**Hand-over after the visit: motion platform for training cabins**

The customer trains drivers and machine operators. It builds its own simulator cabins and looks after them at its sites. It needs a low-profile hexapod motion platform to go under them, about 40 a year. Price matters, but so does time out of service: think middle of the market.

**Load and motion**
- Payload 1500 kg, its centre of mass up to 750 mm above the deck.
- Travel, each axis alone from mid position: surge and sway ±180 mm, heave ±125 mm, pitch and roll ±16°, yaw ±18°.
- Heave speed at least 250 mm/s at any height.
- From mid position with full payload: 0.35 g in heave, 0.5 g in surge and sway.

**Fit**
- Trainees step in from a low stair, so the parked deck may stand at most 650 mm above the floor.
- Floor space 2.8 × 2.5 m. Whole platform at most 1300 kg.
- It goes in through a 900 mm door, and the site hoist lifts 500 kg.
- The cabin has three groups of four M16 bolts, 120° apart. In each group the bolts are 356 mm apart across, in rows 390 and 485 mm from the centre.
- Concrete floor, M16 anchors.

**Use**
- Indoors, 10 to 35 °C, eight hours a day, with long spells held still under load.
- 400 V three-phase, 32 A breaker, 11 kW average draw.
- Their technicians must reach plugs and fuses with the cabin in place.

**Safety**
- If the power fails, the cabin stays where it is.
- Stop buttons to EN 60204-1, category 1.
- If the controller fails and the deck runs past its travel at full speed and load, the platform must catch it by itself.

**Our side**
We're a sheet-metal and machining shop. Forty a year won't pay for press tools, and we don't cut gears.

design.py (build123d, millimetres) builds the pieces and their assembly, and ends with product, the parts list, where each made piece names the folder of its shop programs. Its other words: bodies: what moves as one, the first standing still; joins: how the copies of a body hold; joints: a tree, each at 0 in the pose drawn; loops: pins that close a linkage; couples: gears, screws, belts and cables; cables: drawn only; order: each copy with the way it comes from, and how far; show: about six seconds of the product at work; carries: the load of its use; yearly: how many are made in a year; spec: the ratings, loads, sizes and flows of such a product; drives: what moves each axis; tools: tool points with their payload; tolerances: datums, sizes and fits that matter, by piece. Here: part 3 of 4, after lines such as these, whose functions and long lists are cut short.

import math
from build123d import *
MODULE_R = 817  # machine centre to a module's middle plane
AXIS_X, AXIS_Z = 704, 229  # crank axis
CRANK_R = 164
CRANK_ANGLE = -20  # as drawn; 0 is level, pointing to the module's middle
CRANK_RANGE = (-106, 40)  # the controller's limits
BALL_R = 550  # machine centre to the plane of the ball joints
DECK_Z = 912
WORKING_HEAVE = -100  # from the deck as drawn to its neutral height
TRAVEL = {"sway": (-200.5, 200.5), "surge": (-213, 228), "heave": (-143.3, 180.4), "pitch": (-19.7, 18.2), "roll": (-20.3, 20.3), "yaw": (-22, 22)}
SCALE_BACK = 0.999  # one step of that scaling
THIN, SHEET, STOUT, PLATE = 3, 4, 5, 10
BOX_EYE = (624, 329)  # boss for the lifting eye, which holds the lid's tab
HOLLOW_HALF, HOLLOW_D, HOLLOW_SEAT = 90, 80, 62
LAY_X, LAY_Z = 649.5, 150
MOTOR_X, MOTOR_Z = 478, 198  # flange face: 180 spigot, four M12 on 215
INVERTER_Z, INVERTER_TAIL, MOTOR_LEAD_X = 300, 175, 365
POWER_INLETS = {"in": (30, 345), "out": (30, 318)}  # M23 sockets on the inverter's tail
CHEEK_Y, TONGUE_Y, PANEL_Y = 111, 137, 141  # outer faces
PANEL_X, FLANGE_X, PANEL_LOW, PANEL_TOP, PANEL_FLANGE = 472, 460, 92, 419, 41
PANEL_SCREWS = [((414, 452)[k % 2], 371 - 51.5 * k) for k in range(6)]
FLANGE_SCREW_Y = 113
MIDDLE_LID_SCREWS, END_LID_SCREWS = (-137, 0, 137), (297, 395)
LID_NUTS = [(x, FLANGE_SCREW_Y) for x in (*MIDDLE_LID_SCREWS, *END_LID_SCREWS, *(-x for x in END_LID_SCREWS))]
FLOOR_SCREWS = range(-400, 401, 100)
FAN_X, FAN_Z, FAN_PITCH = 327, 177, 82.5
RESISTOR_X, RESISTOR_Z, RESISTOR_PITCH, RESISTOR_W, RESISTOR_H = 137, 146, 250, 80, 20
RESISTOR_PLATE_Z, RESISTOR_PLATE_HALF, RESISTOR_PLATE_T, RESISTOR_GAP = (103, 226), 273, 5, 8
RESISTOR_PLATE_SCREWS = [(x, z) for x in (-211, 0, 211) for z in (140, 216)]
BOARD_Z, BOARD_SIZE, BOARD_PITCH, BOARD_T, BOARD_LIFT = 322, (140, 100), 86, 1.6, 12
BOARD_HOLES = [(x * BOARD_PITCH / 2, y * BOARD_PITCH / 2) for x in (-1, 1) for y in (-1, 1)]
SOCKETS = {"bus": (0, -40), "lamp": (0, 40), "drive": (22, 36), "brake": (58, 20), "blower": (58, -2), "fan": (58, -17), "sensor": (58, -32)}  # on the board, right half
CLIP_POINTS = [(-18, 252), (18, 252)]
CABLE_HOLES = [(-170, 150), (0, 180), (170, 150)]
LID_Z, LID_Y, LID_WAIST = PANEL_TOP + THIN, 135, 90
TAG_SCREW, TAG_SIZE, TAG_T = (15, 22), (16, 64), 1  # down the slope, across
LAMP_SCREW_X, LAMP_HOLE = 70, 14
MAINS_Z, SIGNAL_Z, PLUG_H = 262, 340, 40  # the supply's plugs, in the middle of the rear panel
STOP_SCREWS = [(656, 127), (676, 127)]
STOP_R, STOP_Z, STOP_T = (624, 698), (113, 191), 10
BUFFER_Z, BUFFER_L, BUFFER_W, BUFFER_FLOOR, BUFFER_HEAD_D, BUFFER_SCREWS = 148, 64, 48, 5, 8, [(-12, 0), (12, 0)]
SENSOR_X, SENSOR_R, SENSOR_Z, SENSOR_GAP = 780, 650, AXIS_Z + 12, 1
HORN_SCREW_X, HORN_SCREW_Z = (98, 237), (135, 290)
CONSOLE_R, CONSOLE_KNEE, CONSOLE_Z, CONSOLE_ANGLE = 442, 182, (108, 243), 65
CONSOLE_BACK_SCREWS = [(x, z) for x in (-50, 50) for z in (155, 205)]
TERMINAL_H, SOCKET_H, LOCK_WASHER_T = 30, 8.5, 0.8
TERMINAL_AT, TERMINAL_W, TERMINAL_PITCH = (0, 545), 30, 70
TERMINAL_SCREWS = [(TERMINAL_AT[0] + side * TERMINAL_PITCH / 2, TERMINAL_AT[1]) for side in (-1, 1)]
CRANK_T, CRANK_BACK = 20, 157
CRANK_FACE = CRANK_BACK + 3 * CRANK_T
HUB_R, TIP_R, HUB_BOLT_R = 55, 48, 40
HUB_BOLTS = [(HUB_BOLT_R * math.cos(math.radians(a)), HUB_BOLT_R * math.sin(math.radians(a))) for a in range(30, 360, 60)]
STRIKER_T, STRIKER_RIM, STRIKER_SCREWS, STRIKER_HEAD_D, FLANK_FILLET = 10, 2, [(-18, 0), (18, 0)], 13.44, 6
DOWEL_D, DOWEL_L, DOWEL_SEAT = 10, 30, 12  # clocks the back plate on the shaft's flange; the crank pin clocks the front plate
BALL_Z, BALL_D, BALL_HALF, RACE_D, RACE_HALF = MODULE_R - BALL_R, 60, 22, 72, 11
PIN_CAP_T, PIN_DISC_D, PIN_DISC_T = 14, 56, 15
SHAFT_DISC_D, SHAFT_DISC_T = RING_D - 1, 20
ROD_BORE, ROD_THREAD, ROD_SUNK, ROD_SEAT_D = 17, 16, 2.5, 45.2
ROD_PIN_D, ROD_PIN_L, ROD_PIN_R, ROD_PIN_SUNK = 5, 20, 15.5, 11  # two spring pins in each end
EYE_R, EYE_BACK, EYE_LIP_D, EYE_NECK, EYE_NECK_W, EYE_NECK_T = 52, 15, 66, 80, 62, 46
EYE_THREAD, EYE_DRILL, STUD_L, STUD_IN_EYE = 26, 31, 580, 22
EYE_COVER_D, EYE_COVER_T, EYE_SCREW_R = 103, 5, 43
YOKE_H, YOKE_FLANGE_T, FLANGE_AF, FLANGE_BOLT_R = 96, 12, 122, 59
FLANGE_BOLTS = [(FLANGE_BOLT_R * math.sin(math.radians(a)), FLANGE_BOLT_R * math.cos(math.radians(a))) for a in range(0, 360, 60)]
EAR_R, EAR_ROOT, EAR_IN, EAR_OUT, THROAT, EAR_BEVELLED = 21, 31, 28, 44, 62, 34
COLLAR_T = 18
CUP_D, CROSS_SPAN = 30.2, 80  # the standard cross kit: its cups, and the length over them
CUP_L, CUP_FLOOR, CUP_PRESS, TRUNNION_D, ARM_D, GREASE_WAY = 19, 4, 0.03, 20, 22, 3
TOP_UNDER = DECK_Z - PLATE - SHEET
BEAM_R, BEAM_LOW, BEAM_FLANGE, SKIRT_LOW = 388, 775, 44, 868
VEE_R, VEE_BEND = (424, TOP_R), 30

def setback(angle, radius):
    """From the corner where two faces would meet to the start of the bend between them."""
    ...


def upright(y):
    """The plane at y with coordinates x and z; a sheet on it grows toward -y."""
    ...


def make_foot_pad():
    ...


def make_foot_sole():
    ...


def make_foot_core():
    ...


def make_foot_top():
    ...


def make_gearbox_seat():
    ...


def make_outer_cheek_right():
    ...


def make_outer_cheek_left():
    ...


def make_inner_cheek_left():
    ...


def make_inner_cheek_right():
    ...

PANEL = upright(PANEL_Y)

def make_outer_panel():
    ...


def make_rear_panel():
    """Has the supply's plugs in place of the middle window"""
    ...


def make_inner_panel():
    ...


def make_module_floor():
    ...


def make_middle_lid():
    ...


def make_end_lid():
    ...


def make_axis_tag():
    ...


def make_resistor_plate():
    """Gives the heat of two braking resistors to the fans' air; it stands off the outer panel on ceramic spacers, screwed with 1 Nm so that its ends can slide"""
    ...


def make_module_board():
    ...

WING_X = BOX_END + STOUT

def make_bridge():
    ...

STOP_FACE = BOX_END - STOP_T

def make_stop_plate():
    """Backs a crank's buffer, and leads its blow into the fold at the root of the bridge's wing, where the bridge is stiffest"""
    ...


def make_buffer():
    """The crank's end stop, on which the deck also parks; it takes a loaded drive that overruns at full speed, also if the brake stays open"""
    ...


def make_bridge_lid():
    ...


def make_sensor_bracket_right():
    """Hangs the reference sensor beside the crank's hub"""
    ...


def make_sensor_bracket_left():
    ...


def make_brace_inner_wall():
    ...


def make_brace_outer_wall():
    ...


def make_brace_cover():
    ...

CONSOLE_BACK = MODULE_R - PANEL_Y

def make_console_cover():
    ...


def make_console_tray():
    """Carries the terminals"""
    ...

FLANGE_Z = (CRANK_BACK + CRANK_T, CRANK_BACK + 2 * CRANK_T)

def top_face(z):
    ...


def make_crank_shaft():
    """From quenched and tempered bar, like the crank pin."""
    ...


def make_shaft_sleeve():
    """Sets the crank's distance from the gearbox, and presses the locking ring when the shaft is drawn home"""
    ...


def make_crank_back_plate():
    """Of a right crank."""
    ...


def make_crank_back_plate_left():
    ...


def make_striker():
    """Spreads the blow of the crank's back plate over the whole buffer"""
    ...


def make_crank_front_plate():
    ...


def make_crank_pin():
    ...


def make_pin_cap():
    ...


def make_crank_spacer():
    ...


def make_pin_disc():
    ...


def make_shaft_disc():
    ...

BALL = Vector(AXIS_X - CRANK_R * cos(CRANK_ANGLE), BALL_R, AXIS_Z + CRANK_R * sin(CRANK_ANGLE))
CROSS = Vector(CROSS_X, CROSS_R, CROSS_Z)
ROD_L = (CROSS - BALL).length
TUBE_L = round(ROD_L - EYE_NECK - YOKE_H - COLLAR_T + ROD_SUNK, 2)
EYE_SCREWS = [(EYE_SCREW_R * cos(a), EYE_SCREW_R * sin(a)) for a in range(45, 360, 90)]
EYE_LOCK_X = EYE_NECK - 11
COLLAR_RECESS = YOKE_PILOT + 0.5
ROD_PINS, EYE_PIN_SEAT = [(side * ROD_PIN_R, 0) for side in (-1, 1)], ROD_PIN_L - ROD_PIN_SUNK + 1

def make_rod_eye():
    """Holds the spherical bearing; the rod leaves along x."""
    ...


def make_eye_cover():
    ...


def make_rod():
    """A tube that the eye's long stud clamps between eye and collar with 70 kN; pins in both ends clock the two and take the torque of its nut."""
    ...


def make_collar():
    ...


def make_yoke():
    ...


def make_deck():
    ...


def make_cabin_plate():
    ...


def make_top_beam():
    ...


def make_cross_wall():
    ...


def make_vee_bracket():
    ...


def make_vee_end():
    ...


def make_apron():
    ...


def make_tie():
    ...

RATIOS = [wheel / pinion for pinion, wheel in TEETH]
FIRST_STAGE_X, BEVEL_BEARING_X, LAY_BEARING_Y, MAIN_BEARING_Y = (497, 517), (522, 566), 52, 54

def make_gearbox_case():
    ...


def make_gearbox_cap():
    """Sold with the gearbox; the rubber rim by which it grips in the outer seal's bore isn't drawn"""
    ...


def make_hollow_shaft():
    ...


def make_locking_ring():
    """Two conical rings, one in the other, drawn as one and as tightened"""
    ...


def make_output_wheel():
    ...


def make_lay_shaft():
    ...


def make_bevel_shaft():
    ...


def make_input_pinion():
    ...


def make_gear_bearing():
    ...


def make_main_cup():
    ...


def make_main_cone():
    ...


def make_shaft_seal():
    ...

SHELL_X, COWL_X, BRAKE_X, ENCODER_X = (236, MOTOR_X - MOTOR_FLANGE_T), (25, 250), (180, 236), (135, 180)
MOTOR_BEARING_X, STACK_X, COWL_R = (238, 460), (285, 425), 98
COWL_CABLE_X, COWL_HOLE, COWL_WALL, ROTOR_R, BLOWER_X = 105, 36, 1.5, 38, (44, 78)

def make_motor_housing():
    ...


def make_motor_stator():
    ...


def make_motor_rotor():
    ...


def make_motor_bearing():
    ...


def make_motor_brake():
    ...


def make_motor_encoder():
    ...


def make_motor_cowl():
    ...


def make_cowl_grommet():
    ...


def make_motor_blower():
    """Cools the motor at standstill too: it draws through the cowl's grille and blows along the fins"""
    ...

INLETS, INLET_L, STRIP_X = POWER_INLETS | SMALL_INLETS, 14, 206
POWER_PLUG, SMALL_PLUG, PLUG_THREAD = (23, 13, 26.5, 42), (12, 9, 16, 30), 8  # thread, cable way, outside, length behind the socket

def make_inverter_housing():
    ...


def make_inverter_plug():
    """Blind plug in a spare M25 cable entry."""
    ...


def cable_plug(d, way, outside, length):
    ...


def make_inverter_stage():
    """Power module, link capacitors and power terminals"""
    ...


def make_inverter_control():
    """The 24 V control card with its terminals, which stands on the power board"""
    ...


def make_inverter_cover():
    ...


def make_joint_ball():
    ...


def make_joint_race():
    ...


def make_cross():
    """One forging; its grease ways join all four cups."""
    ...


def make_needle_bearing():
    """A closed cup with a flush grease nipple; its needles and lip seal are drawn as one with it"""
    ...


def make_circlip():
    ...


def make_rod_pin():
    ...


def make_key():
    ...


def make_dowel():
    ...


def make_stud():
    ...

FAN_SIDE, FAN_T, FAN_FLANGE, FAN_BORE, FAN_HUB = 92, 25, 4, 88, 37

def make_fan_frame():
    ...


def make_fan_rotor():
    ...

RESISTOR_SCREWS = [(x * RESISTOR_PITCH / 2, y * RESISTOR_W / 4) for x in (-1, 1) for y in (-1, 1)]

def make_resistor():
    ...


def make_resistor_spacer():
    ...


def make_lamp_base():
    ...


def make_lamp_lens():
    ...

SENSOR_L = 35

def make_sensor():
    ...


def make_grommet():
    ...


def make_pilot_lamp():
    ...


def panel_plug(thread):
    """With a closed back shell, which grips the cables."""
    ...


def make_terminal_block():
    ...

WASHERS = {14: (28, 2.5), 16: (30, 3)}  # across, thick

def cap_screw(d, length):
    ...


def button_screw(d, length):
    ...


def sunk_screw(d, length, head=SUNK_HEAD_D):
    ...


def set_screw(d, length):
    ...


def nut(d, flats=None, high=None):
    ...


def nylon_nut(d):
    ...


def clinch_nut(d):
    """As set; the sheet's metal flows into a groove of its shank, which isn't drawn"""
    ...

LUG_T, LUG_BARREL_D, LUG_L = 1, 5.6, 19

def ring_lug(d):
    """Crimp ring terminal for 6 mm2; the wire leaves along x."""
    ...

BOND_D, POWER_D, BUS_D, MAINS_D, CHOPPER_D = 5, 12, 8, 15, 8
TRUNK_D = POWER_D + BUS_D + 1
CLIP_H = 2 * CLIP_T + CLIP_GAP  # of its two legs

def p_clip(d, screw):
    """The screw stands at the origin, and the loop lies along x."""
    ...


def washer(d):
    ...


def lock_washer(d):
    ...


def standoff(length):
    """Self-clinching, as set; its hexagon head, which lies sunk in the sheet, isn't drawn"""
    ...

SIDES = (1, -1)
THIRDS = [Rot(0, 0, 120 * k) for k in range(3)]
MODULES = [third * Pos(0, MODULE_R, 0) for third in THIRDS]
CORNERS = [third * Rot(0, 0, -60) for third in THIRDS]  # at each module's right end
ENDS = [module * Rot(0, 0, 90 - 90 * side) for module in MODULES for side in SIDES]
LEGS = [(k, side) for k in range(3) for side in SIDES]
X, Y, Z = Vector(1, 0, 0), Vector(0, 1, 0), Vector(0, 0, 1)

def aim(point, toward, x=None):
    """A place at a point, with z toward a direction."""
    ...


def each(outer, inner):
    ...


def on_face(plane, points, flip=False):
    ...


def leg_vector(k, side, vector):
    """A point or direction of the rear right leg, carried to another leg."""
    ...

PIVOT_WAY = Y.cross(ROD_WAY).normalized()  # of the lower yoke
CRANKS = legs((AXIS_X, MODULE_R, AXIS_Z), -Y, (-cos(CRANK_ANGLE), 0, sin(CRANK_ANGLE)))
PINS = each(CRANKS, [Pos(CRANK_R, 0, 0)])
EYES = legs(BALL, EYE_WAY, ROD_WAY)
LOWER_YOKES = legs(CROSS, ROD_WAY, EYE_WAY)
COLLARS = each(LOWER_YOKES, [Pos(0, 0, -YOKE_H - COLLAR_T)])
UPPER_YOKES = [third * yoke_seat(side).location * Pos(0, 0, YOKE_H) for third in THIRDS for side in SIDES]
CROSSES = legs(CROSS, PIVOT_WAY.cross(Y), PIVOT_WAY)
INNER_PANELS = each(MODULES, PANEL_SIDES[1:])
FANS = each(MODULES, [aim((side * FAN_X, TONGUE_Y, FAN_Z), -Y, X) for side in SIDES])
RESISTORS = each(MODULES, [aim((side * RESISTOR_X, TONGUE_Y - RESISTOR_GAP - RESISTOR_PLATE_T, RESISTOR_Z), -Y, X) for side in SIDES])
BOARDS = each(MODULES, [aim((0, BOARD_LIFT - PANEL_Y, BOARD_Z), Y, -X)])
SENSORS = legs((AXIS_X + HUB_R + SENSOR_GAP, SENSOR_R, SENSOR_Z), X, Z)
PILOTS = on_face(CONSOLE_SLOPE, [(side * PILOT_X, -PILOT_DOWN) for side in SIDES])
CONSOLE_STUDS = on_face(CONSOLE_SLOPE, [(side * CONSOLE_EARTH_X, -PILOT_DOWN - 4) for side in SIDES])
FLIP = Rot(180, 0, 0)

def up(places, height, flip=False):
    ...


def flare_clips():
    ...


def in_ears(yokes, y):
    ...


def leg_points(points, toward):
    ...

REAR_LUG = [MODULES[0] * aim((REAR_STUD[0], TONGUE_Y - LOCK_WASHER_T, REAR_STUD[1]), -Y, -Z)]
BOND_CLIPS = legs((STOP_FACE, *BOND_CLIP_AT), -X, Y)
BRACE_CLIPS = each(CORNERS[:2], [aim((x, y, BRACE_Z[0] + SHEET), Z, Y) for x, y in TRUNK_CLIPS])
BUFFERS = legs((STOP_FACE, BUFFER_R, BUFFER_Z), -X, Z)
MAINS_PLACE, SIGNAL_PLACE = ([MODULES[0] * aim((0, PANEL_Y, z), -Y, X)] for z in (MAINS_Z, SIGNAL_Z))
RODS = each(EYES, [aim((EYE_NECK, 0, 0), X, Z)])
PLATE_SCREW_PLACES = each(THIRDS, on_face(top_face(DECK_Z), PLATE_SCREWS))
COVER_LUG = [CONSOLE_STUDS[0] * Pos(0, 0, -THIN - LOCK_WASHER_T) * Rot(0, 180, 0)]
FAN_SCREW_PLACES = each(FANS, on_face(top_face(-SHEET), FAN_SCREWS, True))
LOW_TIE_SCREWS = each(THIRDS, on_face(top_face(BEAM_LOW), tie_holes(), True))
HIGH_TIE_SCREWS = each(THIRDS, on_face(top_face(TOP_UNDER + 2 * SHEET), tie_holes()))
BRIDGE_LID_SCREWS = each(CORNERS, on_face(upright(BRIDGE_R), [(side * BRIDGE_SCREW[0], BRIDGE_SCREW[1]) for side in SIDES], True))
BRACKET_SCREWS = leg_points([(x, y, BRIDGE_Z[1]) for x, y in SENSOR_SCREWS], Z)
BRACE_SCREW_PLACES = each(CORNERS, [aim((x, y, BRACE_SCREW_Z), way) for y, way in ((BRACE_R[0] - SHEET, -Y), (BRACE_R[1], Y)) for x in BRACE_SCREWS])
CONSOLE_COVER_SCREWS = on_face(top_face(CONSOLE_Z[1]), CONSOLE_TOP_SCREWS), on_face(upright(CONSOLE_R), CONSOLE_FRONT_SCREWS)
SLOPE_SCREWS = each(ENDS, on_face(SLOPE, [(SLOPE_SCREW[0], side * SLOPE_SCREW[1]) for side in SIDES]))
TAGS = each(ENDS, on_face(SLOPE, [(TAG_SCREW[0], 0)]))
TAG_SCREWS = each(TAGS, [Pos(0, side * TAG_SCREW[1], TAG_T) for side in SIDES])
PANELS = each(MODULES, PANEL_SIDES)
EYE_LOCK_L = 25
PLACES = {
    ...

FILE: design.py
    "Rear washer": up(REAR_LUG, -LOCK_WASHER_T),
    "Rear lug": REAR_LUG,
    "Rear nut": up(REAR_LUG, LUG_T),
    "Stop plate": [THIRDS[k] * Plane.YZ.offset(side * (STOP_FACE + STOP_T / 2)).location for k, side in LEGS],
    "Stop screw": leg_points([(WING_X, y, z) for y, z in STOP_SCREWS], X),
    "Buffer": BUFFERS,
    "Buffer screw": each(BUFFERS, on_face(top_face(BUFFER_FLOOR), BUFFER_SCREWS)),
    "Bond clip": BOND_CLIPS,
    "Clip screw": up(BOND_CLIPS, CLIP_H),
    "Brace clip": BRACE_CLIPS,
    "Brace clip screw": up(BRACE_CLIPS, CLIP_H),
    "Tongue nut": each(ENDS, [aim((x, side * (TONGUE_Y - STOUT), z), Y * -side) for side in SIDES for x, z in PANEL_SCREWS]),
    "Slope nut": up(SLOPE_SCREWS, -THIN - STOUT, True),
    "Floor nut": each(PANELS, on_face(top_face(PANEL_LOW + SHEET), [(x, FLANGE_SCREW_Y) for x in FLOOR_SCREWS])),
    "Lid nut": each(PANELS, on_face(top_face(PANEL_TOP - SHEET), LID_NUTS, True)),
    "Horn nut": each(INNER_PANELS, on_face(upright(TONGUE_Y), [(side * x, z) for side in SIDES for x in HORN_SCREW_X for z in HORN_SCREW_Z])),
    "Console back nut": each(INNER_PANELS[:1], on_face(upright(TONGUE_Y), CONSOLE_BACK_SCREWS)),
    "Bridge lid nut": up(BRIDGE_LID_SCREWS, -STOUT - SHEET, True),
    "Bracket nut": up(BRACKET_SCREWS, -SHEET - THIN, True),
    "Brace nut": up(BRACE_SCREW_PLACES, -2 * SHEET, True),
    "Tray nut": [nut for screws in CONSOLE_COVER_SCREWS for nut in up(screws, -2 * THIN, True)],
    "Terminal nut": on_face(top_face(CONSOLE_Z[0]), TERMINAL_SCREWS, True),
    "Cheek standoff": each(ENDS, flare_clips()),
    "Lid standoff": up(TAG_SCREWS, -TAG_T, True),
    "Axis tag": TAGS,
    "Tag screw": TAG_SCREWS,
    "Panel standoff": each(INNER_PANELS, on_face(PANEL, CLIP_POINTS)),
    "Board standoff": each(INNER_PANELS, on_face(PANEL, [(x, BOARD_Z + z) for x, z in BOARD_HOLES])),
    "Module board": BOARDS,
    "Board screw": each(BOARDS, on_face(top_face(BOARD_T), BOARD_HOLES)),
    "Grommet": each(INNER_PANELS, on_face(PANEL, CABLE_HOLES)),
    "Fan frame": FANS,
    "Fan rotor": FANS,
    "Fan screw": FAN_SCREW_PLACES,
    "Fan nut": up(FAN_SCREW_PLACES, -SHEET - FAN_FLANGE, True),
    "Resistor": RESISTORS,
    "Resistor screw": each(RESISTORS, on_face(top_face(2), RESISTOR_SCREWS)),
    "Resistor spacer": each(MODULES, on_face(upright(TONGUE_Y), RESISTOR_PLATE_SCREWS)),
    "Resistor plate screw": each(MODULES, on_face(PANEL, RESISTOR_PLATE_SCREWS, True)),
    "Panel screw": each(PANELS, on_face(PANEL, [(side * x, z) for side in SIDES for x, z in PANEL_SCREWS], True)),
    "Floor screw": each(MODULES, on_face(top_face(PANEL_LOW - THIN), [(x, side * FLANGE_SCREW_Y) for side in SIDES for x in FLOOR_SCREWS], True)),
    "Middle lid screw": each(MODULES, on_face(top_face(LID_Z), [(x, side * FLANGE_SCREW_Y) for side in SIDES for x in MIDDLE_LID_SCREWS])),
    "End lid screw": each(ENDS, on_face(top_face(LID_Z), [(x, side * FLANGE_SCREW_Y) for side in SIDES for x in END_LID_SCREWS])),
    "Slope screw": SLOPE_SCREWS,
    "Lid tab screw": each(ENDS, [Pos(BOX_EYE[0], 0, BOX_EYE[1] + THIN)]),
    "Lamp base": up(MODULES, LID_Z),
    "Lamp lens": up(MODULES, LID_Z),
    "Lamp screw": each(MODULES, on_face(top_face(PANEL_TOP), [(side * LAMP_SCREW_X, 0) for side in SIDES], True)),
    "Bridge lid screw": BRIDGE_LID_SCREWS,
    "Bracket screw": BRACKET_SCREWS,
    "Sensor": SENSORS,
    "Sensor nut": each(SENSORS, [Pos(0, 0, SENSOR_X - AXIS_X - HUB_R - SENSOR_GAP) * turn for turn in (FLIP, Pos(0, 0, THIN))]),
    "Inner horn screw": leg_points([(HORN_SCREW_X[0], CONSOLE_BACK - SHEET, z) for z in HORN_SCREW_Z], -Y),
    "Outer horn screw": leg_points([(HORN_SCREW_X[1], CONSOLE_BACK - SHEET, z) for z in HORN_SCREW_Z], -Y),
    "Brace screw": BRACE_SCREW_PLACES,
    "Console back screw": on_face(upright(CONSOLE_BACK - THIN), CONSOLE_BACK_SCREWS),
    "Console top screw": CONSOLE_COVER_SCREWS[0],
    "Console front screw": CONSOLE_COVER_SCREWS[1],
    "Console stud": CONSOLE_STUDS,
    "Console washer": up(CONSOLE_STUDS, -THIN, True),
    "Cover lug": COVER_LUG,
    "Console nut": [*up(COVER_LUG, LUG_T), *up(CONSOLE_STUDS[1:], -THIN - LOCK_WASHER_T, True)],
    "Pilot lamp": PILOTS,
    "Pilot nut": up(PILOTS, -THIN, True),
    "Mains plug": MAINS_PLACE,
    "Mains nut": up(MAINS_PLACE, SHEET),
    "Signal plug": SIGNAL_PLACE,
    "Signal nut": up(SIGNAL_PLACE, SHEET),
    "Terminal block": [Pos(*TERMINAL_AT, CONSOLE_Z[0] + THIN)],
    "Terminal screw": on_face(top_face(CONSOLE_Z[0] + THIN + 4), TERMINAL_SCREWS),
    "Shaft disc": up(CRANKS, -HOLLOW_SEAT, True),
    "Shaft screw": up(CRANKS, -HOLLOW_SEAT - SHAFT_DISC_T, True),
    "Hub screw": each(CRANKS, on_face(top_face(CRANK_FACE), HUB_BOLTS)),
    "Centre screw": up(CRANKS, CRANK_FACE),
    "Hub dowel": each(CRANKS, [Pos(HUB_BOLT_R, 0, FLANGE_Z[1] - DOWEL_L - 0.5)]),
    "Crank spacer": up(PINS, FLANGE_Z[0]),
    "Crank pin": PINS,
    "Pin disc": up(PINS, CRANK_BACK, True),
    "Pin back screw": up(PINS, CRANK_BACK - PIN_DISC_T, True),
    "Joint ball": up(PINS, BALL_Z),
    "Pin cap": up(PINS, BALL_Z + BALL_HALF),
    "Pin front screw": up(PINS, BALL_Z + BALL_HALF + PIN_CAP_T),
    "Eye screw": each(EYES, on_face(top_face(RACE_HALF + EYE_COVER_T), EYE_SCREWS)),
    "Eye lock screw": each(EYES, [aim((EYE_LOCK_X, ROD_THREAD / 2 + EYE_LOCK_L, 0), Y)]),
    "Eye stud": each(EYES, [aim((EYE_NECK - STUD_IN_EYE + STUD_L, 0, 0), X)]),
    "Rod": RODS,
    "Rod pin": each(RODS, [Pos(x, y, z) * turn for z, turn in ((ROD_PIN_SUNK, FLIP), (TUBE_L - ROD_PIN_SUNK, Rot(0, 0, 0))) for x, y in ROD_PINS]),
    "Collar": COLLARS,
    "Rod washer": up(COLLARS, COLLAR_T - COLLAR_RECESS),
    "Rod nut": up(COLLARS, COLLAR_T - COLLAR_RECESS + WASHERS[ROD_THREAD][1]),
    "Collar screw": each(COLLARS, on_face(top_face(COLLAR_T + YOKE_FLANGE_T), FLANGE_BOLTS)),
    "Collar nut": each(COLLARS, on_face(Plane.XY, FLANGE_BOLTS, True)),
    "Lower yoke": LOWER_YOKES,
    "Upper yoke": UPPER_YOKES,
    "Yoke screw": each(UPPER_YOKES, on_face(top_face(YOKE_FLANGE_T - YOKE_H), FLANGE_BOLTS)),
    "Lower needle bearing": in_ears(LOWER_YOKES, CROSS_SPAN / 2 - CUP_L),
    "Upper needle bearing": in_ears(UPPER_YOKES, CROSS_SPAN / 2 - CUP_L),
    "Lower circlip": in_ears(LOWER_YOKES, CROSS_SPAN / 2),
    "Upper circlip": in_ears(UPPER_YOKES, CROSS_SPAN / 2),
    "Cross": CROSSES,
    "Cabin plate screw": PLATE_SCREW_PLACES,
    "Cabin plate nut": up(PLATE_SCREW_PLACES, -PLATE - SHEET, True),
    "Vee end": each(THIRDS, [Pos(0, y, 0) for y in (VEE_R[1], VEE_R[0] + SHEET)]),
    "Upper tie": up(THIRDS, TOP_UNDER + SHEET),
    "Lower tie": up(THIRDS, BEAM_LOW + SHEET),
    "Upper tie screw": HIGH_TIE_SCREWS,
    "Upper tie nut": up(HIGH_TIE_SCREWS, -2 * SHEET, True),
    "Lower tie screw": LOW_TIE_SCREWS,
    "Lower tie nut": up(LOW_TIE_SCREWS, -2 * SHEET, True),
}


def copies(name, piece):
    return [place * piece for place in PLACES[name]]


if __name__ == "__main__":
    assembly = Compound(children=[
        *copies("Foot pad", make_foot_pad()),  # Foot pad
        *copies("Foot sole", make_foot_sole()),  # Foot sole
        *copies("Foot core", make_foot_core()),  # Foot core
        *copies("Foot top", make_foot_top()),  # Foot top
        *copies("Gearbox seat", make_gearbox_seat()),  # Gearbox seat
        *copies("End lid", make_end_lid()),  # End lid
        *copies("Gearbox case", make_gearbox_case()),  # Gearbox case
        *copies("Output wheel", make_output_wheel()),  # Output wheel
        *copies("Lay shaft", make_lay_shaft()),  # Lay shaft
        *copies("Bevel shaft", make_bevel_shaft()),  # Bevel shaft
        *copies("Input pinion", make_input_pinion()),  # Input pinion
        *copies("Motor housing", make_motor_housing()),  # Motor housing
        *copies("Motor stator", make_motor_stator()),  # Motor stator
        *copies("Motor rotor", make_motor_rotor()),  # Motor rotor
        *copies("Motor brake", make_motor_brake()),  # Motor brake
        *copies("Motor encoder", make_motor_encoder()),  # Motor encoder
        *copies("Motor cowl", make_motor_cowl()),  # Motor cowl
        *copies("Motor blower", make_motor_blower()),  # Motor blower
        *copies("Cowl grommet", make_cowl_grommet()),  # Cowl grommet
        *copies("Inverter housing", make_inverter_housing()),  # Inverter housing
        *copies("Inverter stage", make_inverter_stage()),  # Inverter stage
        *copies("Inverter control", make_inverter_control()),  # Inverter control
        *copies("Inverter cover", make_inverter_cover()),  # Inverter cover
        *copies("Outer cheek right", make_outer_cheek_right()),  # Outer cheek right
        *copies("Outer cheek left", make_outer_cheek_left()),  # Outer cheek left
        *copies("Outer panel", make_outer_panel()),  # Outer panel
        *copies("Rear panel", make_rear_panel()),  # Rear panel
        *copies("Module floor", make_module_floor()),  # Module floor
        *copies("Middle lid", make_middle_lid()),  # Middle lid
        *copies("Resistor plate", make_resistor_plate()),  # Resistor plate
        *copies("Inner cheek right", make_inner_cheek_right()),  # Inner cheek right
        *copies("Inner cheek left", make_inner_cheek_left()),  # Inner cheek left
        *copies("Inner panel", make_inner_panel()),  # Inner panel
        *copies("Bridge", make_bridge()),  # Bridge
        *copies("Bridge lid", make_bridge_lid()),  # Bridge lid
        *copies("Brace inner wall", make_brace_inner_wall()),  # Brace inner wall
        *copies("Brace outer wall", make_brace_outer_wall()),  # Brace outer wall
        *copies("Brace cover", make_brace_cover()),  # Brace cover
        *copies("Top beam", make_top_beam()),  # Top beam
        *copies("Sensor bracket right", make_sensor_bracket_right()),  # Sensor bracket right
        *copies("Sensor bracket left", make_sensor_bracket_left()),  # Sensor bracket left
        *copies("Cabin plate", make_cabin_plate()),  # Cabin plate
        *copies("Cross wall", make_cross_wall()),  # Cross wall
        *copies("Vee bracket", make_vee_bracket()),  # Vee bracket
        *copies("Apron", make_apron()),  # Apron
        *copies("Console tray", make_console_tray()),  # Console tray
        *copies("Console cover", make_console_cover()),  # Console cover
        *copies("Deck", make_deck()),  # Deck
        *copies("Crank shaft", make_crank_shaft()),  # Crank shaft
        *copies("Crank back plate", make_crank_back_plate()),  # Crank back plate
        *copies("Crank back plate left", make_crank_back_plate_left()),  # Crank back plate left
        *copies("Striker", make_striker()),  # Striker
        *copies("Striker screw", sunk_screw(6, 20, STRIKER_HEAD_D)),  # Striker screw
        *copies("Crank front plate", make_crank_front_plate()),  # Crank front plate
        *copies("Shaft key", make_key()),  # Shaft key
        *copies("Shaft sleeve", make_shaft_sleeve()),  # Shaft sleeve
        *copies("Locking ring", make_locking_ring()),  # Locking ring
        *copies("Hollow shaft", make_hollow_shaft()),  # Hollow shaft
        *copies("Rod eye", make_rod_eye()),  # Rod eye
        *copies("Eye cover", make_eye_cover()),  # Eye cover
        *copies("Joint race", make_joint_race()),  # Joint race
        *copies("Gearbox cap", make_gearbox_cap()),  # Gearbox cap
        *copies("Main cup", make_main_cup()),  # Main cup
        *copies("Main cone", make_main_cone()),  # Main cone
        *copies("Shaft seal", make_shaft_seal()),  # Shaft seal
        *copies("Gear bearing", make_gear_bearing()),  # Gear bearing
        *copies("Motor bearing", make_motor_bearing()),  # Motor bearing
        *copies("Motor screw", cap_screw(12, 30)),  # Motor screw
        *copies("Inverter plug", make_inverter_plug()),  # Inverter plug
        *copies("Power plug", cable_plug(*POWER_PLUG)),  # Power plug
        *copies("Lead plug", cable_plug(*SMALL_PLUG)),  # Lead plug
        *copies("Resistor plug", cable_plug(*SMALL_PLUG)),  # Resistor plug
        *copies("Inverter screw", cap_screw(6, 20)),  # Inverter screw
        *copies("Foot bolt", cap_screw(14, 75)),  # Foot bolt
        *copies("Foot nut", nylon_nut(14)),  # Foot nut
        *copies("Tab washer", washer(14)),  # Tab washer
        *copies("Tab bolt", cap_screw(14, 50)),  # Tab bolt
        *copies("Tab nut", nylon_nut(14)),  # Tab nut
        *copies("Bridge washer", washer(14)),  # Bridge washer
        *copies("Bridge bolt", cap_screw(14, 50)),  # Bridge bolt
        *copies("Bridge nut", nylon_nut(14)),  # Bridge nut
        *copies("Earth lug", ring_lug(8)),  # Earth lug
        *copies("Earth stud", cap_screw(8, 16)),  # Earth stud
        *copies("Earth washer", lock_washer(8)),  # Earth washer
        *copies("Earth nut", nut(8)),  # Earth nut
        *copies("Frame lug", ring_lug(8)),  # Frame lug
        *copies("Frame stud", cap_screw(8, 20)),  # Frame stud
        *copies("Frame washer", lock_washer(8)),  # Frame washer
        *copies("Frame nut", nut(8)),  # Frame nut
        *copies("Rear stud", button_screw(5, 12)),  # Rear stud
        *copies("Rear washer", lock_washer(5)),  # Rear washer
        *copies("Rear lug", ring_lug(5)),  # Rear lug
        *copies("Rear nut", nut(5)),  # Rear nut
        *copies("Stop plate", make_stop_plate()),  # Stop plate
        *copies("Stop screw", button_screw(5, 10)),  # Stop screw
        *copies("Buffer", make_buffer()),  # Buffer
        *copies("Buffer screw", button_screw(4, 10)),  # Buffer screw
        *copies("Bond clip", p_clip(BOND_D, 4)),  # Bond clip
        *copies("Clip screw", button_screw(4, 8)),  # Clip screw
        *copies("Brace clip", p_clip(TRUNK_D, 5)),  # Brace clip
        *copies("Brace clip screw", button_screw(5, 8)),  # Brace clip screw
        *copies("Tongue nut", clinch_nut(8)),  # Tongue nut
        *copies("Slope nut", clinch_nut(8)),  # Slope nut
        *copies("Floor nut", clinch_nut(6)),  # Floor nut
        *copies("Lid nut", clinch_nut(8)),  # Lid nut
        *copies("Horn nut", clinch_nut(8)),  # Horn nut
        *copies("Console back nut", clinch_nut(6)),  # Console back nut
        *copies("Bridge lid nut", clinch_nut(8)),  # Bridge lid nut
        *copies("Bracket nut", clinch_nut(5)),  # Bracket nut
        *copies("Brace nut", clinch_nut(8)),  # Brace nut
        *copies("Tray nut", clinch_nut(6)),  # Tray nut
        *copies("Terminal nut", clinch_nut(4)),  # Terminal nut
        *copies("Cheek standoff", standoff(8)),  # Cheek standoff
        *copies("Lid standoff", standoff(8)),  # Lid standoff
        *copies("Axis tag", make_axis_tag()),  # Axis tag
        *copies("Tag screw", button_screw(4, 8)),  # Tag screw
        *copies("Panel standoff", standoff(8)),  # Panel standoff
        *copies("Board standoff", standoff(12)),  # Board standoff
        *copies("Module board", make_module_board()),  # Module board
        *copies("Board screw", button_screw(4, 8)),  # Board screw
        *copies("Grommet", make_grommet()),  # Grommet
        *copies("Fan frame", make_fan_frame()),  # Fan frame
        *copies("Fan rotor", make_fan_rotor()),  # Fan rotor
        *copies("Fan screw", button_screw(4, 16)),  # Fan screw
        *copies("Fan nut", nylon_nut(4)),  # Fan nut
        *copies("Resistor", make_resistor()),  # Resistor
        *copies("Resistor screw", cap_screw(4, 8)),  # Resistor screw
        *copies("Resistor spacer", make_resistor_spacer()),  # Resistor spacer
        *copies("Resistor plate screw", button_screw(4, 16)),  # Resistor plate screw
        *copies("Panel screw", cap_screw(8, 16)),  # Panel screw
        *copies("Floor screw", cap_screw(6, 12)),  # Floor screw
        *copies("Middle lid screw", cap_screw(8, 16)),  # Middle lid screw
        *copies("End lid screw", cap_screw(8, 16)),  # End lid screw
        *copies("Slope screw", button_screw(8, 16)),  # Slope screw
        *copies("Lid tab screw", cap_screw(10, 20)),  # Lid tab screw
        *copies("Lamp base", make_lamp_base()),  # Lamp base
        *copies("Lamp lens", make_lamp_lens()),  # Lamp lens
        *copies("Lamp screw", button_screw(5, 12)),  # Lamp screw
        *copies("Bridge lid screw", cap_screw(8, 16)),  # Bridge lid screw
        *copies("Bracket screw", cap_screw(5, 10)),  # Bracket screw
        *copies("Sensor", make_sensor()),  # Sensor
        *copies("Sensor nut", nut(12, 18, 6)),  # Sensor nut
        *copies("Inner horn screw", cap_screw(8, 16)),  # Inner horn screw
        *copies("Outer horn screw", cap_screw(8, 16)),  # Outer horn screw
        *copies("Brace screw", cap_screw(8, 16)),  # Brace screw
        *copies("Console back screw", cap_screw(6, 12)),  # Console back screw
        *copies("Console top screw", cap_screw(6, 12)),  # Console top screw
        *copies("Console front screw", button_screw(6, 12)),  # Console front screw
        *copies("Console stud", button_screw(5, 12)),  # Console stud
        *copies("Console washer", lock_washer(5)),  # Console washer
        *copies("Cover lug", ring_lug(5)),  # Cover lug
        *copies("Console nut", nut(5)),  # Console nut
        *copies("Pilot lamp", make_pilot_lamp()),  # Pilot lamp
        *copies("Pilot nut", nut(22, 27, 6)),  # Pilot nut
        *copies("Mains plug", panel_plug(40)),  # Mains plug
        *copies("Mains nut", nut(40, 46, 6)),  # Mains nut
        *copies("Signal plug", panel_plug(25)),  # Signal plug
        *copies("Signal nut", nut(25, 30, 6)),  # Signal nut
        *copies("Terminal block", make_terminal_block()),  # Terminal block
        *copies("Terminal screw", cap_screw(4, 10)),  # Terminal screw
        *copies("Shaft disc", make_shaft_disc()),  # Shaft disc
        *copies("Shaft screw", cap_screw(16, 50)),  # Shaft screw
        *copies("Hub screw", cap_screw(10, 60)),  # Hub screw
        *copies("Centre screw", cap_screw(14, 40)),  # Centre screw
        *copies("Hub dowel", make_dowel()),  # Hub dowel
        *copies("Crank spacer", make_crank_spacer()),  # Crank spacer
        *copies("Crank pin", make_crank_pin()),  # Crank pin
        *copies("Pin disc", make_pin_disc()),  # Pin disc
        *copies("Pin back screw", cap_screw(16, 40)),  # Pin back screw
        *copies("Joint ball", make_joint_ball()),  # Joint ball
        *copies("Pin cap", make_pin_cap()),  # Pin cap
        *copies("Pin front screw", cap_screw(14, 40)),  # Pin front screw
        *copies("Eye screw", cap_screw(6, 16)),  # Eye screw
        *copies("Eye lock screw", set_screw(6, EYE_LOCK_L)),  # Eye lock screw
        *copies("Eye stud", make_stud()),  # Eye stud
        *copies("Rod", make_rod()),  # Rod
        *copies("Rod pin", make_rod_pin()),  # Rod pin
        *copies("Collar", make_collar()),  # Collar
        *copies("Rod washer", washer(ROD_THREAD)),  # Rod washer
        *copies("Rod nut", nut(ROD_THREAD)),  # Rod nut
        *copies("Collar screw", cap_screw(10, 45)),  # Collar screw
        *copies("Collar nut", nylon_nut(10)),  # Collar nut
        *copies("Lower yoke", make_yoke()),  # Lower yoke
        *copies("Upper yoke", make_yoke()),  # Upper yoke
        *copies("Yoke screw", cap_screw(10, 25)),  # Yoke screw
        *copies("Lower needle bearing", make_needle_bearing()),  # Lower needle bearing
        *copies("Upper needle bearing", make_needle_bearing()),  # Upper needle bearing
        *copies("Lower circlip", make_circlip()),  # Lower circlip
        *copies("Upper circlip", make_circlip()),  # Upper circlip
        *copies("Cross", make_cross()),  # Cross
        *copies("Cabin plate screw", sunk_screw(10, 35)),  # Cabin plate screw
        *copies("Cabin plate nut", nylon_nut(10)),  # Cabin plate nut
        *copies("Vee end", make_vee_end()),  # Vee end
        *copies("Upper tie", make_tie()),  # Upper tie
        *copies("Lower tie", make_tie()),  # Lower tie
        *copies("Upper tie screw", button_screw(6, 16)),  # Upper tie screw
        *copies("Upper tie nut", nylon_nut(6)),  # Upper tie nut
        *copies("Lower tie screw", button_screw(6, 16)),  # Lower tie screw

        *copies("Lower tie nut", nylon_nut(6)),  # Lower tie nut
    ])


# ---- The product


def names(piece, share=0, of=1):
    """The copies of a piece, or the share of them that belongs to one of so many modules or legs."""
    count = len(PLACES[piece]) // of
    return [f"{piece}-{n + 1}" for n in range(share * count, (share + 1) * count)]


def of_leg(n, *pieces):
    """A leg's copies of some pieces; one that is made in two hands is given as that pair."""
    return [copy for piece in pieces for copy in (names(piece, n, 6) if isinstance(piece, str) else names(piece[n % 2], n // 2, 3))]


def direction(place, way):
    return [round(v, 6) for v in (place * Pos(*way)).position - place.position]


def put(piece, share=0, of=1, way=Z, travel=30, along=(), only=slice(None)):
    """Steps that bring a piece's copies from a way of their own; the pieces in along come with each as one unit."""
    steps = {}
    for copy in names(piece, share, of)[only]:
        number = int(copy.rpartition("-")[2]) - 1
        unit = [c for other in along for c in names(other, number, len(PLACES[piece]))]
        steps.setdefault((*direction(PLACES[piece][number], way), *unit[:1]), []).extend([copy, *unit])
    return [{"put": group, "from": list(key[:3]), "travel": travel} for key, group in steps.items()]


def reach_in(piece, share, of, lift, aside, then=0):
    """Steps for nuts and screws that come in from the side, lift above their seat; aside gives that move for a copy's position."""
    steps = {}
    for copy in names(piece, share, of):
        place = PLACES[piece][int(copy.rpartition("-")[2]) - 1]
        path = [direction(place, Z * lift), [round(v, 3) for v in aside(place.position)], *[direction(place, Z * then)] * bool(then)]
        steps.setdefault(str(path), {"put": [], "path": path})["put"].append(copy)
    return list(steps.values())


def away(place, far, *axes):
    """A move away from a place, along those of its axes."""
    ways = [Vector(direction(place, axis)) for axis in axes]
    return lambda point: sum((way * way.dot(point - place.position) for way in ways), Vector()).normalized() * far


def bring(group, place, way, travel):
    return [{"put": [f"@{group}"], "from": direction(place, way), "travel": travel}]


def group(name, *steps):
    return [{"group": name, "steps": [step for some in steps for step in some]}]


GEARBOX_PARTS = ["Hollow shaft", "Output wheel", "Lay shaft", "Bevel shaft", "Input pinion", "Main cup", "Main cone", "Shaft seal", "Gear bearing"]
MOTOR_PARTS = ["Motor stator", "Motor rotor", "Motor bearing", "Motor brake", "Motor encoder", "Motor cowl", "Motor blower", "Cowl grommet"]
RIGHT_LEFT = ("right", "left")
BACK_PLATES = ("Crank back plate", "Crank back plate left")
CHEEKS = [f"{wall} cheek {RIGHT_LEFT[n % 2]}-{n // 2 + 1}" for n in range(6) for wall in ("Outer", "Inner")[::SIDES[n % 2]]]
OUTER_PANELS = [*names("Rear panel"), *names("Outer panel")]
# The sheets that each kind of self-clinching nut or standoff is pressed into; they share its copies evenly.
CLINCHED = {
    **dict.fromkeys(["Cheek standoff", "Tongue nut", "Slope nut"], CHEEKS),
    **dict.fromkeys(["Floor nut", "Lid nut"], [panel for pair in zip(OUTER_PANELS, names("Inner panel")) for panel in pair]),
    **dict.fromkeys(["Panel standoff", "Board standoff", "Horn nut"], names("Inner panel")),
    **dict.fromkeys(["Tray nut", "Terminal nut"], names("Console tray")),
    "Console back nut": names("Inner panel", 0, 3),
    "Lid standoff": names("End lid"),
    "Bridge lid nut": names("Bridge lid"),
    "Bracket nut": [f"Sensor bracket {RIGHT_LEFT[n % 2]}-{n // 2 + 1}" for n in range(6)],
    "Brace nut": names("Brace cover"),
}


def clinch(sheet):
    """A sheet, and the nuts and standoffs that are pressed into it before it is fitted."""
    return [{"put": [sheet]}, *(step for piece, hosts in CLINCHED.items() for n, host in enumerate(hosts) if host == sheet
                                for step in put(piece, n, len(hosts), -Z if "standoff" in piece else Z, 14 if "standoff" in piece else 5))]


def drive_order(n):
    """A gearmotor in its cage, on its foot, with its crank."""
    inner, outer = (f"{wall} cheek {RIGHT_LEFT[n % 2]}-{n // 2 + 1}" for wall in ("Inner", "Outer"))
    return [
        *group(f"inner cheek {n + 1}", clinch(inner), put("Earth lug", n, 6), put("Earth stud", n, 6), put("Earth washer", n, 6), put("Earth nut", n, 6)),
        *group(f"outer cheek {n + 1}", clinch(outer)),
        *group(f"foot {n + 1}", put("Foot top", n, 6), put("Foot core", n, 6, -Z), put("Foot sole", n, 6, -Z), put("Foot pad", n, 6, -Z)),
        *group(f"crank {n + 1}", put("Crank shaft", n, 6), put(BACK_PLATES[n % 2], n // 2, 3, -Z, 260), put("Hub dowel", n, 6, travel=45), put("Crank spacer", n, 6),
               put("Crank front plate", n, 6), put("Crank pin", n, 6, travel=70), put("Hub screw", n, 6, travel=65), put("Centre screw", n, 6, travel=50), put("Pin disc", n, 6), put("Pin back screw", n, 6, travel=45),
               put("Striker", n, 6), put("Striker screw", n, 6), put("Shaft sleeve", n, 6, -Z, 230), put("Locking ring", n, 6, -Z, 160), put("Shaft key", n, 6, X)),
        *group(f"drive {n + 1}", put("Gearbox case", n, 6, along=GEARBOX_PARTS), put("Motor housing", n, 6, -X, 60, MOTOR_PARTS), put("Motor screw", n, 6, travel=35),
               put("Inverter housing", n, 6, along=["Inverter stage", "Inverter control", "Inverter cover", "Inverter plug"]), put("Inverter screw", n, 6),
               put("Power plug", n, 6, travel=160), put("Lead plug", n, 6, travel=160), put("Resistor plug", n, 6, travel=160), put("Gearbox seat", n, 6, -Z),
               bring(f"inner cheek {n + 1}", MODULES[n // 2], -Y, 70), bring(f"crank {n + 1}", CRANKS[n], Z, 190), put("Shaft disc", n, 6, travel=50), put("Shaft screw", n, 6, travel=70), put("Gearbox cap", n, 6, -Z),
               bring(f"outer cheek {n + 1}", MODULES[n // 2], Y, 70),
               bring(f"foot {n + 1}", ENDS[n], -Z, 30), put("Foot bolt", n, 6, travel=85), reach_in("Foot nut", n, 6, 24, away(ENDS[n], 60, Y)),
               put("Tab washer", n, 6), reach_in("Tab nut", n, 6, 18, away(ENDS[n], 60, Y)), put("Tab bolt", n, 6, travel=55)),
    ]


def module_order(k):
    pair = (2 * k, 2 * k + 1)
    return [
        *drive_order(pair[0]), *drive_order(pair[1]),
        *group(f"resistors {k + 1}", put("Resistor plate", k, 3), put("Resistor", k, 3), put("Resistor screw", k, 3)),
        *group(f"outer panel {k + 1}", clinch(OUTER_PANELS[k]), put("Fan frame", k, 3, along=["Fan rotor"]), put("Fan screw", k, 3), *(reach_in("Fan nut", n, 6, 9, away(FANS[n], 20, X), 60) for n in pair),
               put("Resistor spacer", k, 3), bring(f"resistors {k + 1}", MODULES[k], -Y, 50), put("Resistor plate screw", k, 3),
               *(put(f"{supply} plug", way=-Z, travel=45) + put(f"{supply} nut", travel=45) for supply in ("Mains", "Signal") if k == 0),
               *(put(f"Rear {piece}", travel=50) for piece in ("stud", "washer", "lug", "nut") if k == 0)),
        *group(f"inner panel {k + 1}", clinch(f"Inner panel-{k + 1}"), put("Grommet", k, 3), put("Module board", k, 3), put("Board screw", k, 3)),
        *group(f"module {k + 1}", bring(f"drive {pair[0] + 1}", MODULES[k], Z, 30), bring(f"outer panel {k + 1}", MODULES[k], Y, 60), bring(f"drive {pair[1] + 1}", MODULES[k], -Y, 300),
               bring(f"inner panel {k + 1}", MODULES[k], -Y, 60), put("Panel screw", k, 3), put("Module floor", k, 3, -Z), put("Floor screw", k, 3)),
        *bring(f"module {k + 1}", MODULES[k], Y, 400),
    ]


def corner_legs(k):
    """The right leg of a module and the left leg of the module before it."""
    return 2 * k, (2 * k - 1) % 6


def corner_order(k):
    pair = corner_legs(k)
    return [
        *(step for n in pair for step in group(f"sensor {n + 1}", clinch(CLINCHED["Bracket nut"][n]), put("Sensor", n, 6, travel=40), put("Sensor nut", n, 6))),
        *group(f"bridge lid {k + 1}", clinch(f"Bridge lid-{k + 1}"), *(bring(f"sensor {n + 1}", CORNERS[k], -Z, 30) + put("Bracket screw", n, 6) for n in pair)),
        *(step for n in pair for step in group(f"stop {n + 1}", put("Stop plate", n, 6), *(put(piece, n, 6) for piece in ("Buffer", "Buffer screw", "Bond clip", "Clip screw")))),
        *group(f"bridge {k + 1}", put("Bridge", k, 3), *(bring(f"stop {n + 1}", BUFFERS[n], Z, 40) + put("Stop screw", n, 6) for n in pair)),
        *group(f"brace wall {k + 1}", put("Brace inner wall", k, 3), *(put(piece, k, 2, travel=250) for piece in ("Brace clip", "Brace clip screw") if k < 2)),
        *group(f"brace cover {k + 1}", clinch(f"Brace cover-{k + 1}")),
        *bring(f"bridge lid {k + 1}", CORNERS[k], Z, 130), *bring(f"bridge {k + 1}", CORNERS[k], Y, 60), *put("Bridge lid screw", k, 3),
        *(step for n in pair for step in put("Bridge washer", n, 6) + reach_in("Bridge nut", n, 6, 14, away(ENDS[n], 200, Y)) + put("Bridge bolt", n, 6, travel=55)),
        *put("Brace outer wall", k, 3, -Y, 30), *(step for n in pair for step in put("Outer horn screw", n, 6)),
        *bring(f"brace wall {k + 1}", CORNERS[k], -Y, 30), *(step for n in pair for step in put("Inner horn screw", n, 6)),
        *bring(f"brace cover {k + 1}", CORNERS[k], Z, 160), *put("Brace screw", k, 3),
    ]


def thread_over(yoke, n, others):
    """A yoke goes over the cross as in any cardan joint: slanted, with one journal deep in its bore, then swung square and centred."""
    place, deep, slant, play = PLACES[yoke][n], 7, 28, 0.5
    return [{"put": [f"{yoke}-{n + 1}"], "aside": {copy: direction(place, Y * deep) for copy in of_leg(n, *others)}, "lead": play * 360 / slant,
             "at": list((place * Pos(0, EAR_IN + 2, 0)).position), "path": [direction(place, move) for move in (X * play, (0, 24, -2), Z * -60)]}]


def leg_order(n):
    """A leg's cardan joint and its rod are each built whole on the bench."""
    def cups(level):
        return put(f"{level} needle bearing", n, 6) + put(f"{level} circlip", n, 6)

    return [
        *group(f"cardan {n + 1}", put("Cross", n, 6), thread_over("Upper yoke", n, ["Cross"]), cups("Upper"),
               thread_over("Lower yoke", n, ["Cross", "Upper yoke", "Upper needle bearing", "Upper circlip"]), cups("Lower")),
        *group(f"tube {n + 1}", put("Rod", n, 6), put("Rod pin", n, 6)),
        *group(f"rod {n + 1}", put("Rod eye", n, 6), put("Joint race", n, 6, travel=50, along=["Joint ball"]), put("Eye cover", n, 6), put("Eye screw", n, 6), put("Eye stud", n, 6), put("Eye lock screw", n, 6),
               bring(f"tube {n + 1}", RODS[n], Z, STUD_L), put("Collar", n, 6, travel=40), put("Rod washer", n, 6), put("Rod nut", n, 6)),
    ]


FRAME_PIECES = ["Deck", "Top beam", "Cross wall", "Vee bracket", "Vee end", "Apron", "Cabin plate", "Cabin plate screw", "Cabin plate nut",
                "Lower tie", "Lower tie screw", "Lower tie nut", "Upper tie", "Upper tie screw", "Upper tie nut"]
TOP_PIECES = [*FRAME_PIECES, "Upper yoke", "Upper needle bearing", "Upper circlip", "Yoke screw"]
HOISTED = [*TOP_PIECES, "Cross", "Lower yoke", "Lower needle bearing", "Lower circlip"]


def hang_rod(n):
    """The rods go on one at a time. The top frame hangs in a hoist, clear of the rod's nut while the eye slides onto its pin; a strap holds each rod up until it is bolted."""
    lifted = {copy: Z * 50 for piece in HOISTED for copy in names(piece)}
    return [bring(f"rod {n + 1}", CRANKS[n], Z, 50)[0] | ({"aside": lifted} if n else {}), *put("Pin cap", n, 6), *put("Pin front screw", n, 6, travel=45),
            *(bring("top frame", COLLARS[n], Z, 120) if n == 0 else ())]


ORDER = [
    *(step for k in range(3) for step in module_order(k)),
    *(step for k in range(3) for step in corner_order(k)),
    *group("console tray", clinch("Console tray-1"), put("Terminal block"), put("Terminal screw")),
    *group("console cover", put("Console cover"), put("Pilot lamp", travel=40), put("Pilot nut", travel=35), put("Console stud"), put("Console washer", travel=12), put("Cover lug", travel=12), put("Console nut", travel=12)),
    *bring("console tray", MODULES[0], -Y, 100), *reach_in("Console back screw", 0, 1, 55, lambda point: Z * 300),
    *reach_in("Frame lug", 0, 1, 55, lambda point: Z * 300), *reach_in("Frame stud", 0, 1, 55, lambda point: Z * 300), *reach_in("Frame washer", 0, 1, 135, lambda point: Z * 350), *reach_in("Frame nut", 0, 1, 135, lambda point: Z * 350),
    *bring("console cover", MODULES[0], -Y, 250), *put("Console top screw"), *put("Console front screw"),
    *(step for n in range(6) for step in leg_order(n)),
    *group("top frame", put("Deck"), put("Cross wall", way=-Z), put("Top beam", way=Y, travel=130), put("Vee bracket", way=-Z), put("Vee end", way=Y, only=slice(0, None, 2)),
           put("Vee end", way=-Y, only=slice(1, None, 2)), put("Apron", way=Y), put("Cabin plate"), put("Cabin plate screw", travel=40), put("Cabin plate nut", travel=160),
           *(reach_in("Lower tie", k, 3, 20, lambda point: leg_vector(k, 1, Y * -80), 160) for k in range(3)), put("Lower tie screw"),
           *(reach_in("Lower tie nut", k, 3, 12, lambda point: leg_vector(k, 1, Y * -100), 160) for k in range(3)),
           put("Upper tie"), put("Upper tie screw"), reach_in("Upper tie nut", 0, 1, 20, lambda point: Vector(point.X, point.Y).normalized() * -120, 150),
           *(bring(f"cardan {n + 1}", UPPER_YOKES[n], Z, 30) + reach_in("Yoke screw", n, 6, 35, away(UPPER_YOKES[n], 60, Y), 300) for n in range(6))),
    *(step for n in range(6) for step in hang_rod(n)),
    *(step for n in range(6) for step in reach_in("Collar screw", n, 6, 50, away(COLLARS[n], 45, X, Y), -200) + reach_in("Collar nut", n, 6, 18, away(COLLARS[n], 80, X, Y))),
    *(step for n in range(6) for step in group(f"end lid {n + 1}", clinch(f"End lid-{n + 1}"), put("Axis tag", n, 6), put("Tag screw", n, 6)) + bring(f"end lid {n + 1}", ENDS[n], Z, 100)),
    *put("End lid screw"), *put("Slope screw"), *put("Lid tab screw"),
    *(step for k in range(3) for step in group(f"middle lid {k + 1}", put("Middle lid", k, 3), put("Lamp base", k, 3, along=["Lamp lens"]), put("Lamp screw", k, 3)) + bring(f"middle lid {k + 1}", MODULES[k], Z, 30)),
    *put("Middle lid screw"),
]

LEG_BODIES = {
    "crank": ["Crank shaft", BACK_PLATES, "Crank front plate", "Hub dowel", "Shaft key", "Shaft sleeve", "Locking ring", "Crank spacer", "Crank pin", "Hub screw", "Centre screw", "Pin disc", "Pin back screw", "Shaft disc", "Shaft screw",
              "Striker", "Striker screw", "Joint ball", "Pin cap", "Pin front screw", "Hollow shaft", "Output wheel", "Main cone"],
    "lay shaft": ["Lay shaft"],
    "bevel shaft": ["Bevel shaft"],
    "rotor": ["Motor rotor", "Input pinion"],
    "rod": ["Rod eye", "Joint race", "Eye cover", "Eye screw", "Eye stud", "Eye lock screw", "Rod", "Rod pin", "Collar", "Rod washer", "Rod nut",
            "Lower yoke", "Lower needle bearing", "Lower circlip", "Collar screw", "Collar nut"],
    "cross": ["Cross"],
}
BALL_TILT, LOWER_SWING, UPPER_SWING = 25, (-35, 35), (-25, 42)


def leg_joints(n):
    """The first leg carries the top frame; the others hang from it and close their loops at their balls."""
    (k, side), m = LEGS[n], n + 1

    def hinge(name, on, moves, at, axis, swing=None):
        joint = {"name": f"{name} {m}", "type": "hinge", "on": on, "moves": moves, "at": leg_vector(k, side, Vector(at)), "axis": leg_vector(k, side, axis) * side}
        return joint | ({"range": list(swing)} if swing else {})

    crank, rod, cross = f"crank {m}", f"rod {m}", f"cross {m}"
    # The cranks aren't free of each other within their ranges: the controller moves the deck, and keeps it in its envelope.
    # Outside that lie poses in which no drive holds the payload and the joints run out of angle.
    joints = [
        hinge("crank", "base", crank, (AXIS_X, MODULE_R, AXIS_Z), Y, [limit - CRANK_ANGLE for limit in CRANK_RANGE]),
        hinge("lay shaft", "base", f"lay shaft {m}", (LAY_X, MODULE_R, LAY_Z), Y),
        hinge("bevel shaft", "base", f"bevel shaft {m}", (BEVEL_BEARING_X[1], MODULE_R, LAY_Z), X),
        hinge("rotor", "base", f"rotor {m}", (STACK_X[1], MODULE_R, MOTOR_Z), X),
    ]
    if n:
        return [*joints, hinge("upper pivot", "top", cross, CROSS, -Y, UPPER_SWING), hinge("lower pivot", cross, rod, CROSS, -PIVOT_WAY, LOWER_SWING)]
    ball = {"name": "ball 1", "type": "ball", "on": crank, "moves": rod, "at": BALL, "axis": Y, "range": {"tilt": [-BALL_TILT, BALL_TILT], "lean": [-BALL_TILT, BALL_TILT], "turn": [-100, 100]}}
    return [*joints, ball, hinge("lower pivot", rod, cross, CROSS, PIVOT_WAY, LOWER_SWING), hinge("upper pivot", cross, "top", CROSS, Y, UPPER_SWING)]


def leg_couples(m):
    stages = [("lay shaft", "crank", -RATIOS[2], "Lay shaft", "Output wheel"), ("bevel shaft", "lay shaft", -RATIOS[1], "Bevel shaft", "Lay shaft"), ("rotor", "bevel shaft", -RATIOS[0], "Input pinion", "Bevel shaft")]
    return [{"follows": f"{follows} {m}", "drive": f"{drive} {m}", "ratio": ratio, "between": [f"{a}-{m}", f"{b}-{m}"], "unit": True} for follows, drive, ratio, a, b in stages]


def crank_angles(pose):
    """The six crank angles that put the deck in a pose. Forward is -y."""
    sway, surge, heave, pitch, roll, yaw = (pose.get(axis, 0) for axis in TRAVEL)
    angles = []
    for k, side in LEGS:
        joint = Location((sway, -surge, DECK_Z + WORKING_HEAVE + heave), (pitch, roll, yaw)) * Pos(leg_vector(k, side, CROSS) - Z * DECK_Z)
        own = joint.position.rotate(Axis.Z, -120 * k)
        run, rise, aside = AXIS_X - side * own.X, own.Z - AXIS_Z, own.Y - BALL_R
        span = math.hypot(run, rise)
        angle = math.atan2(rise, run) - math.acos((span**2 + CRANK_R**2 + aside**2 - ROD_L**2) / (2 * span * CRANK_R))
        angles.append(math.degrees(angle))
    return angles


def deck_pose(seconds, **pose):
    assert sum(value / TRAVEL[axis][value > 0] for axis, value in pose.items()) <= 1
    while min(crank_angles(pose)) < CRANK_RANGE[0]:
        pose = {axis: SCALE_BACK * value for axis, value in pose.items()}
    return {"move": {f"crank {n + 1}": round(angle - CRANK_ANGLE, 1) for n, angle in enumerate(crank_angles(pose))}, "seconds": seconds}


def joins():
    pairs = [[copy, host, "press"] for piece, hosts in CLINCHED.items() for n, host in enumerate(hosts) for copy in names(piece, n, len(hosts))]
    for n in range(6):
        m = n + 1
        pairs += [[pad, f"Foot sole-{m}", "weld"] for pad in of_leg(n, "Foot pad")]
        pairs += [[f"Foot core-{m}", f"{plate}-{m}", "weld"] for plate in ("Foot sole", "Foot top")]
        # The gearmotor's maker presses and keys the pinion on the motor's shaft
        pairs += [[f"Input pinion-{m}", f"Motor rotor-{m}", "press"], [f"Gearbox cap-{m}", f"Gearbox case-{m}", "press"]]
        pairs += [[copy, f"{level} yoke-{m}", "press"] for level in ("Lower", "Upper") for copy in of_leg(n, f"{level} needle bearing")]
        pairs += [[copy, f"{level} yoke-{m}", "snap"] for level in ("Lower", "Upper") for copy in of_leg(n, f"{level} circlip")]
        pairs += [[f"Joint race-{m}", f"Rod eye-{m}", "press"], *([pin, f"Rod-{m}", "press"] for pin in of_leg(n, "Rod pin"))]
    for k in range(3):
        m = k + 1
        # The top frame is MAG welded in a jig; the aprons from below, so that the cabin plates lie flat.
        pairs += [[f"{piece}-{m}", "Deck-1", "weld"] for piece in ("Top beam", "Cross wall", "Vee bracket", "Apron")]
        pairs += [[f"Cross wall-{m}", f"Top beam-{beam % 3 + 1}", "weld"] for beam in (k, k + 1)]
        pairs += [[end, other, "weld"] for end in names("Vee end", k, 3) for other in (f"Vee bracket-{m}", "Deck-1")]
    return pairs


def cable(d, points, finish="black rubber"):
    """A lead of the base along straight runs, with a bend of a little over three diameters at each corner."""
    points = [Vector(point) for point in points]
    runs = [(b - a).normalized() for a, b in zip(points, points[1:])]
    stations = [(points[0], runs[0])]
    for corner, before, after in zip(points[1:], runs, runs[1:]):
        reach = setback(before.get_angle(after), 3.15 * d)
        stations += [(corner - before * reach, before), (corner + after * reach, after)]
    return {"d": d, "finish": finish, "through": [["base", point, way] for point, way in (*stations, (points[-1], runs[-1]))]}


def in_module(k, side, points):
    return [leg_vector(k, side, Vector(x, MODULE_R + y, z)) for x, y, z in points]


def inlet(name, side, x):
    """A point in line with one of an inverter's sockets. A left gearmotor is a right one turned round."""
    y, z = INLETS[name]
    return x, side * y, z


def socket(name, y=BOARD_LIFT + BOARD_T + SOCKET_H - PANEL_Y):
    x, z = SOCKETS[name]
    return x, y, BOARD_Z + z


POWER_EXIT, BUS_EXIT = (172, 157), (165, 140)  # one above the other in a brace's grommet
CHOPPER_X = 104  # where a braking resistor's lead turns off, behind its plug
PLUG_BACK, TERMINAL_TOP = PANEL_Y - PLUG_H, CONSOLE_Z[0] + THIN + TERMINAL_H
BETWEEN_MAINS = sum(z for _, z in POWER_INLETS.values()) / 2  # where thin leads cross the two power cables


def leg_cables(k, side):
    """Motor, encoder, brake, blower, inverter control, braking resistor, reference sensor and fan."""
    near, far, resistor_y = COWL_CABLE_X - 6, COWL_CABLE_X + 7, TONGUE_Y - RESISTOR_GAP - RESISTOR_PLATE_T - RESISTOR_H / 2
    routes = [
        (8, [(MOTOR_LEAD_X, 0, MOTOR_Z + 78), (MOTOR_LEAD_X, 0, INVERTER_Z + 15), (315, 0, INVERTER_Z + 15)]),
        (5, [(ENCODER_X[0], 0, MOTOR_Z + 18), (far, 0, MOTOR_Z + 18), inlet("encoder", side, far), inlet("encoder", side, STRIP_X)]),
        (5, [(BRAKE_X[0], -8, MOTOR_Z + 55), (near, -8, MOTOR_Z + 55), (near, -8, BETWEEN_MAINS), (70, -45, BETWEEN_MAINS), socket("brake", -80), socket("brake")]),
        (3, [(BLOWER_X[1], 7, MOTOR_Z + 18), (near, 7, MOTOR_Z + 18), (near, 7, BETWEEN_MAINS), (58, -40, BETWEEN_MAINS), socket("blower", -70), socket("blower")]),
        (BUS_D, [socket("drive"), inlet("bus", side, SOCKETS["drive"][0]), inlet("bus", side, STRIP_X)]),
        (CHOPPER_D, [inlet("resistor", side, STRIP_X), inlet("resistor", side, CHOPPER_X), (CHOPPER_X, resistor_y, INLETS["resistor"][1]), (CHOPPER_X, resistor_y, RESISTOR_Z + RESISTOR_W / 2)]),
        (4, [(AXIS_X + HUB_R + SENSOR_GAP + SENSOR_L, SENSOR_R - MODULE_R, SENSOR_Z), (810, SENSOR_R - MODULE_R, SENSOR_Z), (810, -135, 195), (778, -97, 190), (770, -97, 140), (600, -101, 140), (480, -101, 140),
             (420, -124, 250), (85, -124, 250), socket("sensor", -85), socket("sensor")]),
        (3, [(FAN_X, 122, FAN_Z + FAN_SIDE / 2 - 0.2), (FAN_X, 122, 245), (90, 122, 245), socket("fan", 110), socket("fan")]),
    ]
    return [cable(d, in_module(k, side, route)) for d, route in routes]
